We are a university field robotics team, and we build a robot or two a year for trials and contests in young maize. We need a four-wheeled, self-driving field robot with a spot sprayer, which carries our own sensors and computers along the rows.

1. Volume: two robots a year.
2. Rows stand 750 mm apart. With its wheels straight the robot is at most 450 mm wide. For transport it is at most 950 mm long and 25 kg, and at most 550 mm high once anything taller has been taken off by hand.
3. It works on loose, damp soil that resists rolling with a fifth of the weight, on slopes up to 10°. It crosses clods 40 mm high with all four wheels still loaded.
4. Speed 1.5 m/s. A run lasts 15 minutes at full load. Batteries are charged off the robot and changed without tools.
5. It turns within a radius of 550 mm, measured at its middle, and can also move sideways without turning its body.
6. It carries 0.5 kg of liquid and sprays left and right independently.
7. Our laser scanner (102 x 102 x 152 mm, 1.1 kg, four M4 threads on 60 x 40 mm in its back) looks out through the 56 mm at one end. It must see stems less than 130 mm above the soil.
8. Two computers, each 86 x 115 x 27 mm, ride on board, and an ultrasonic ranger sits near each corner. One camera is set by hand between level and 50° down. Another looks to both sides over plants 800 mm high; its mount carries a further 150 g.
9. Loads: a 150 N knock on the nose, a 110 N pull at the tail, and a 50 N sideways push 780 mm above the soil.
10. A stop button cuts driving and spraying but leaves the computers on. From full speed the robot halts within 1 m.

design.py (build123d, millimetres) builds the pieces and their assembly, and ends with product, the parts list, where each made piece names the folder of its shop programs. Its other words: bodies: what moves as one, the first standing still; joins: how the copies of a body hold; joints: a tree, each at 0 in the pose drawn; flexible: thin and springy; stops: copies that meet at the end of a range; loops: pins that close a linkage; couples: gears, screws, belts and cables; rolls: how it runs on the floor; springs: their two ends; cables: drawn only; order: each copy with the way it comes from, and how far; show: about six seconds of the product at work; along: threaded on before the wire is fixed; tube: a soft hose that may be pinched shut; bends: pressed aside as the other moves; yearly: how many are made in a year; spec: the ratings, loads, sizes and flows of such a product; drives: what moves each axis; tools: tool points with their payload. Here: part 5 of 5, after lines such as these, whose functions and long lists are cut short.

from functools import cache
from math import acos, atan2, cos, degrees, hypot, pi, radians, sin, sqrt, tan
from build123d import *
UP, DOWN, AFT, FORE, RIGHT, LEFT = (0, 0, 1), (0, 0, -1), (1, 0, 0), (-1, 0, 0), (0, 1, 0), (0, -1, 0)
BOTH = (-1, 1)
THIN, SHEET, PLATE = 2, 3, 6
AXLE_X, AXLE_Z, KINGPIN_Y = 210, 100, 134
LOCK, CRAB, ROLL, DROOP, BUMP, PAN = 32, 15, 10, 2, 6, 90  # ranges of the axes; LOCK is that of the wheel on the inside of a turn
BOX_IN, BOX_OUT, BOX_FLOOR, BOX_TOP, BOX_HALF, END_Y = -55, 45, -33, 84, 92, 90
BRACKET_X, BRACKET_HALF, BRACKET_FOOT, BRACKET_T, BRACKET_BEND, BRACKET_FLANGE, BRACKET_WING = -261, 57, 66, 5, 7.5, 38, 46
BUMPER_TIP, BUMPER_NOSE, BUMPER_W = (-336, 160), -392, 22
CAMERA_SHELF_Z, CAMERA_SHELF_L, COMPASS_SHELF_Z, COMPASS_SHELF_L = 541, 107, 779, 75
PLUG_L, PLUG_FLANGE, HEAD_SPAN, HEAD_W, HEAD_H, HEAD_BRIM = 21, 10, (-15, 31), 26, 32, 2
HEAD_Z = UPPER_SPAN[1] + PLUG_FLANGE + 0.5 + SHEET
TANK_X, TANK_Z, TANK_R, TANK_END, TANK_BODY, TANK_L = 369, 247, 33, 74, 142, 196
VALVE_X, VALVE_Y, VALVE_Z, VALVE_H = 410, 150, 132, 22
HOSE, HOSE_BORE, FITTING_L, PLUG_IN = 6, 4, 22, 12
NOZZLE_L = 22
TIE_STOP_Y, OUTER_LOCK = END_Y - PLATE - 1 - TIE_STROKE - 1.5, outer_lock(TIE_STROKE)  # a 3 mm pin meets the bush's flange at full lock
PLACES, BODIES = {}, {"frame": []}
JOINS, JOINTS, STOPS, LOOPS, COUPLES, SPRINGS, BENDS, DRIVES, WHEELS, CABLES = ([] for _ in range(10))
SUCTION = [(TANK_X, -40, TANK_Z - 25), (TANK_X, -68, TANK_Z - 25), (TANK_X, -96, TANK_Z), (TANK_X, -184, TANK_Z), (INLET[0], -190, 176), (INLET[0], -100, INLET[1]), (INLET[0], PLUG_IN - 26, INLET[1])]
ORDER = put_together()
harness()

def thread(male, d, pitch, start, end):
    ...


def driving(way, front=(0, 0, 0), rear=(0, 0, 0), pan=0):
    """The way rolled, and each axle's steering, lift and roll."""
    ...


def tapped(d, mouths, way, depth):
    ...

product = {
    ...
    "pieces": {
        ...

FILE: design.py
        "Stud standoff M4x30": {"bought": "hexagon standoff M4 x 30, male and female", "finish": "aluminium", "material": "aluminium", "threads": tapped(4, [(0, 0, 0)], UP, 12) + [thread(True, 4, 0.7, (0, 0, 30), (0, 0, 38))]},
        "Stud standoff M4x10": {"bought": "hexagon standoff M4 x 10, male and female", "finish": "aluminium", "material": "aluminium", "threads": tapped(4, [(0, 0, 0)], UP, 7) + [thread(True, 4, 0.7, (0, 0, 10), (0, 0, 18))]},
        "Set screw M3x12": {"bought": "ISO4026 M3x12", "finish": "stainless steel"},
        "Cap screw M3x14": {"bought": "ISO4762 M3x14", "finish": "stainless steel"},
        "Button screw M3x8": {"bought": "ISO7380 M3x8", "finish": "stainless steel"},
        "Cap screw M4x12": {"bought": "ISO4762 M4x12", "finish": "stainless steel"},
        "Standoff M3x10": {"bought": "hexagon standoff M3 x 10, female", "finish": "aluminium", "material": "aluminium", "threads": tapped(3, [(0, 0, 0)], UP, 10)},
        "Button screw M3x6": {"bought": "ISO7380 M3x6", "finish": "stainless steel"},
        "Button screw M5x12": {"bought": "ISO7380 M5x12", "finish": "stainless steel"},
        "Button screw M4x8": {"bought": "ISO7380 M4x8", "finish": "stainless steel"},
        "Standoff M5x50": {"bought": "hexagon standoff M5 x 50, female", "finish": "aluminium", "material": "aluminium", "threads": tapped(5, [(0, 0, 0), (0, 0, 38)], UP, 12)},
        "Cap screw M5x16": {"bought": "ISO4762 M5x16", "finish": "stainless steel"},
        "Cap screw M3x25": {"bought": "ISO4762 M3x25", "finish": "stainless steel"},
        "Cap screw M3x20": {"bought": "ISO4762 M3x20", "finish": "stainless steel"},
        "Spacer 2": {"bought": "spacer sleeve 3.2 x 5 x 2", "finish": "aluminium", "material": "aluminium"},
        "Standoff M3x80": {"bought": "hexagon standoff M3 x 80, female", "finish": "aluminium", "material": "aluminium", "threads": tapped(3, [(0, 0, 0), (0, 0, 68)], UP, 12)},
        "Standoff M3x90": {"bought": "hexagon standoff M3 x 90, female", "finish": "aluminium", "material": "aluminium", "threads": tapped(3, [(0, 0, 0), (0, 0, 78)], UP, 12)},

        "Cap screw M3x55": {"bought": "ISO4762 M3x55", "finish": "stainless steel"},
        "Button screw M4x25": {"bought": "ISO7380 M4x25", "finish": "stainless steel"},
        "Button screw M5x16": {"bought": "ISO7380 M5x16", "finish": "stainless steel"},
        "Cap screw M5x50": {"bought": "ISO4762 M5x50", "finish": "stainless steel"},
        "Button screw M3x20": {"bought": "ISO7380 M3x20", "finish": "stainless steel"},
        "Spacer 5": {"bought": "spacer sleeve 3.2 x 5 x 5", "finish": "aluminium", "material": "aluminium"},
        "Spacer 17": {"bought": "spacer sleeve 3.2 x 5 x 17", "finish": "aluminium", "material": "aluminium"},
        "Button screw M3x30": {"bought": "ISO7380 M3x30", "finish": "stainless steel"},
        "Button screw M3x35": {"bought": "ISO7380 M3x35", "finish": "blackened steel"},
        "Cap screw M2x8": {"bought": "ISO4762 M2x8", "finish": "stainless steel"},
        "Thumb screw M4x8": {"bought": "knurled thumb screw M4 x 8, with collar, head 16 x 9.5", "finish": "stainless steel", "material": "stainless steel", "threads": [thread(True, 4, 0.7, (0, 0, 0), (0, 0, -8))]},
        "Cap screw M4x35": {"bought": "ISO4762 M4x35", "finish": "stainless steel"},
        "Cap screw M4x16": {"bought": "ISO4762 M4x16", "finish": "stainless steel"},
    },
    "bodies": BODIES,
    "joins": JOINS,
    "joints": JOINTS,
    "stops": STOPS,
    "loops": LOOPS,
    "couples": COUPLES,
    "springs": SPRINGS,
    "bends": BENDS,
    "drives": DRIVES,
    "rolls": {"along": [-1, 0, 0], "wheels": WHEELS},
    "tools": [{"on": "Tank-1", "at": [TANK_X, 0, TANK_Z], "payload_kg": 0.5}, {"on": "Head housing-1", "at": [0, 0, HEAD_Z + HEAD_H], "payload_kg": 0.15}],
    # Drive rail: left battery, 11.1 V, fuse 40 A, relay 70 A, axle fuse box, all on 4 mm2. From there a fuse of 20 A and 2 x 2.5 mm2 to each axle's power socket (30 A), and one of 3 A
    # to the main board's three-pole "switched" socket. At peak: 2 x (16 A motor + 2 A servo) + 1.5 A sprayer = 37.5 A.
    # Logic rail: right battery, 11.1 V, fuse 5 A, right toggle, main board's two-pole "power" socket (fuse 2 A; 5 V, 3 A regulator) and converter (12 V, 4 A) for both computers and the scanner.
    # Both rails share their minus in the fuse box.
    # Stop circuit: logic rail at the main board's stop socket, left toggle, stop button (NC), and back as RUN. RUN feeds the relay's coil and, through the data leads, each axle's brake relay.
    # Without it axles, pump and valves are dead and each motor is shorted through 0.47 ohm, which stops the robot from 1.7 m/s in 0.4 m; the computers stay on.
    # The main controller reads RUN and keeps the relay's transistor off until the start button is pressed again.
    # Each axle board: motor (11 A, held to 16 A by the bridge's current sense, and throttled by its thermistor) on a full bridge with gate drivers; steering servo on a 6 V, 3 A regulator;
    # encoder and potentiometer on its controller, which must hold the brake relay in; RS-485 through the data socket to the main board.
    # Main board: pump (1 A) and two valves (0.25 A) on transistors; four rangers, compass, gyroscope and display on I2C; pan servo, buttons and lamps on its controller;
    # RS-232 to the control computer. Scanner (Ethernet) and both cameras (USB) go to the vision computer, and an Ethernet lead joins the two.
    # Cameras, compass and pan servo pass the connector in the mast. A lead drawn single is sheathed, with both poles inside.
    "cables": CABLES,
    "order": ORDER,
    "show": [{"move": driving(400), "seconds": 1, "steady": True},
             {"move": driving(600, front=(0, 4, 2)), "seconds": 0.5, "steady": True},
             {"move": driving(1020, rear=(0, 4, 2)), "seconds": 1, "steady": True},
             {"move": driving(1200), "seconds": 0.5, "steady": True},
             {"move": driving(1400, (LOCK, 0, 0), (-OUTER_LOCK, 0, 0), PAN), "seconds": 1},
             {"move": driving(1600, (-CRAB, 0, 0), (-CRAB, 0, 0), -PAN), "seconds": 1.2},
             {"move": driving(2000), "seconds": 1}],
    "spec": {"grams": 18000, "volts": 11.1,
             "loads": [{"on": "Bumper-1", "newtons": 150, "way": [1, 0, 0], "at": [BUMPER_NOSE, 0, BRACKET_FOOT - PLATE / 2]},  # a knock
                       {"on": "Hitch-1", "newtons": 110, "way": [1, 0, 0], "at": [AXLE_X + 66, 0, AXLE_Z + BOX_FLOOR]},  # a pull at the tail
                       {"on": "Upper mast-1", "newtons": 50, "way": [0, 1, 0], "at": [0, 0, COMPASS_SHELF_Z]}],
             "flows": [{"of": "water", "bar": 2, "in": [TANK_X, SUCTION[0][1] - 4, SUCTION[0][2]], "out": [VALVE_X, side * VALVE_Y, VALVE_Z - VALVE_H / 2 - FITTING_L - NOZZLE_L]} for side in BOTH]},
}
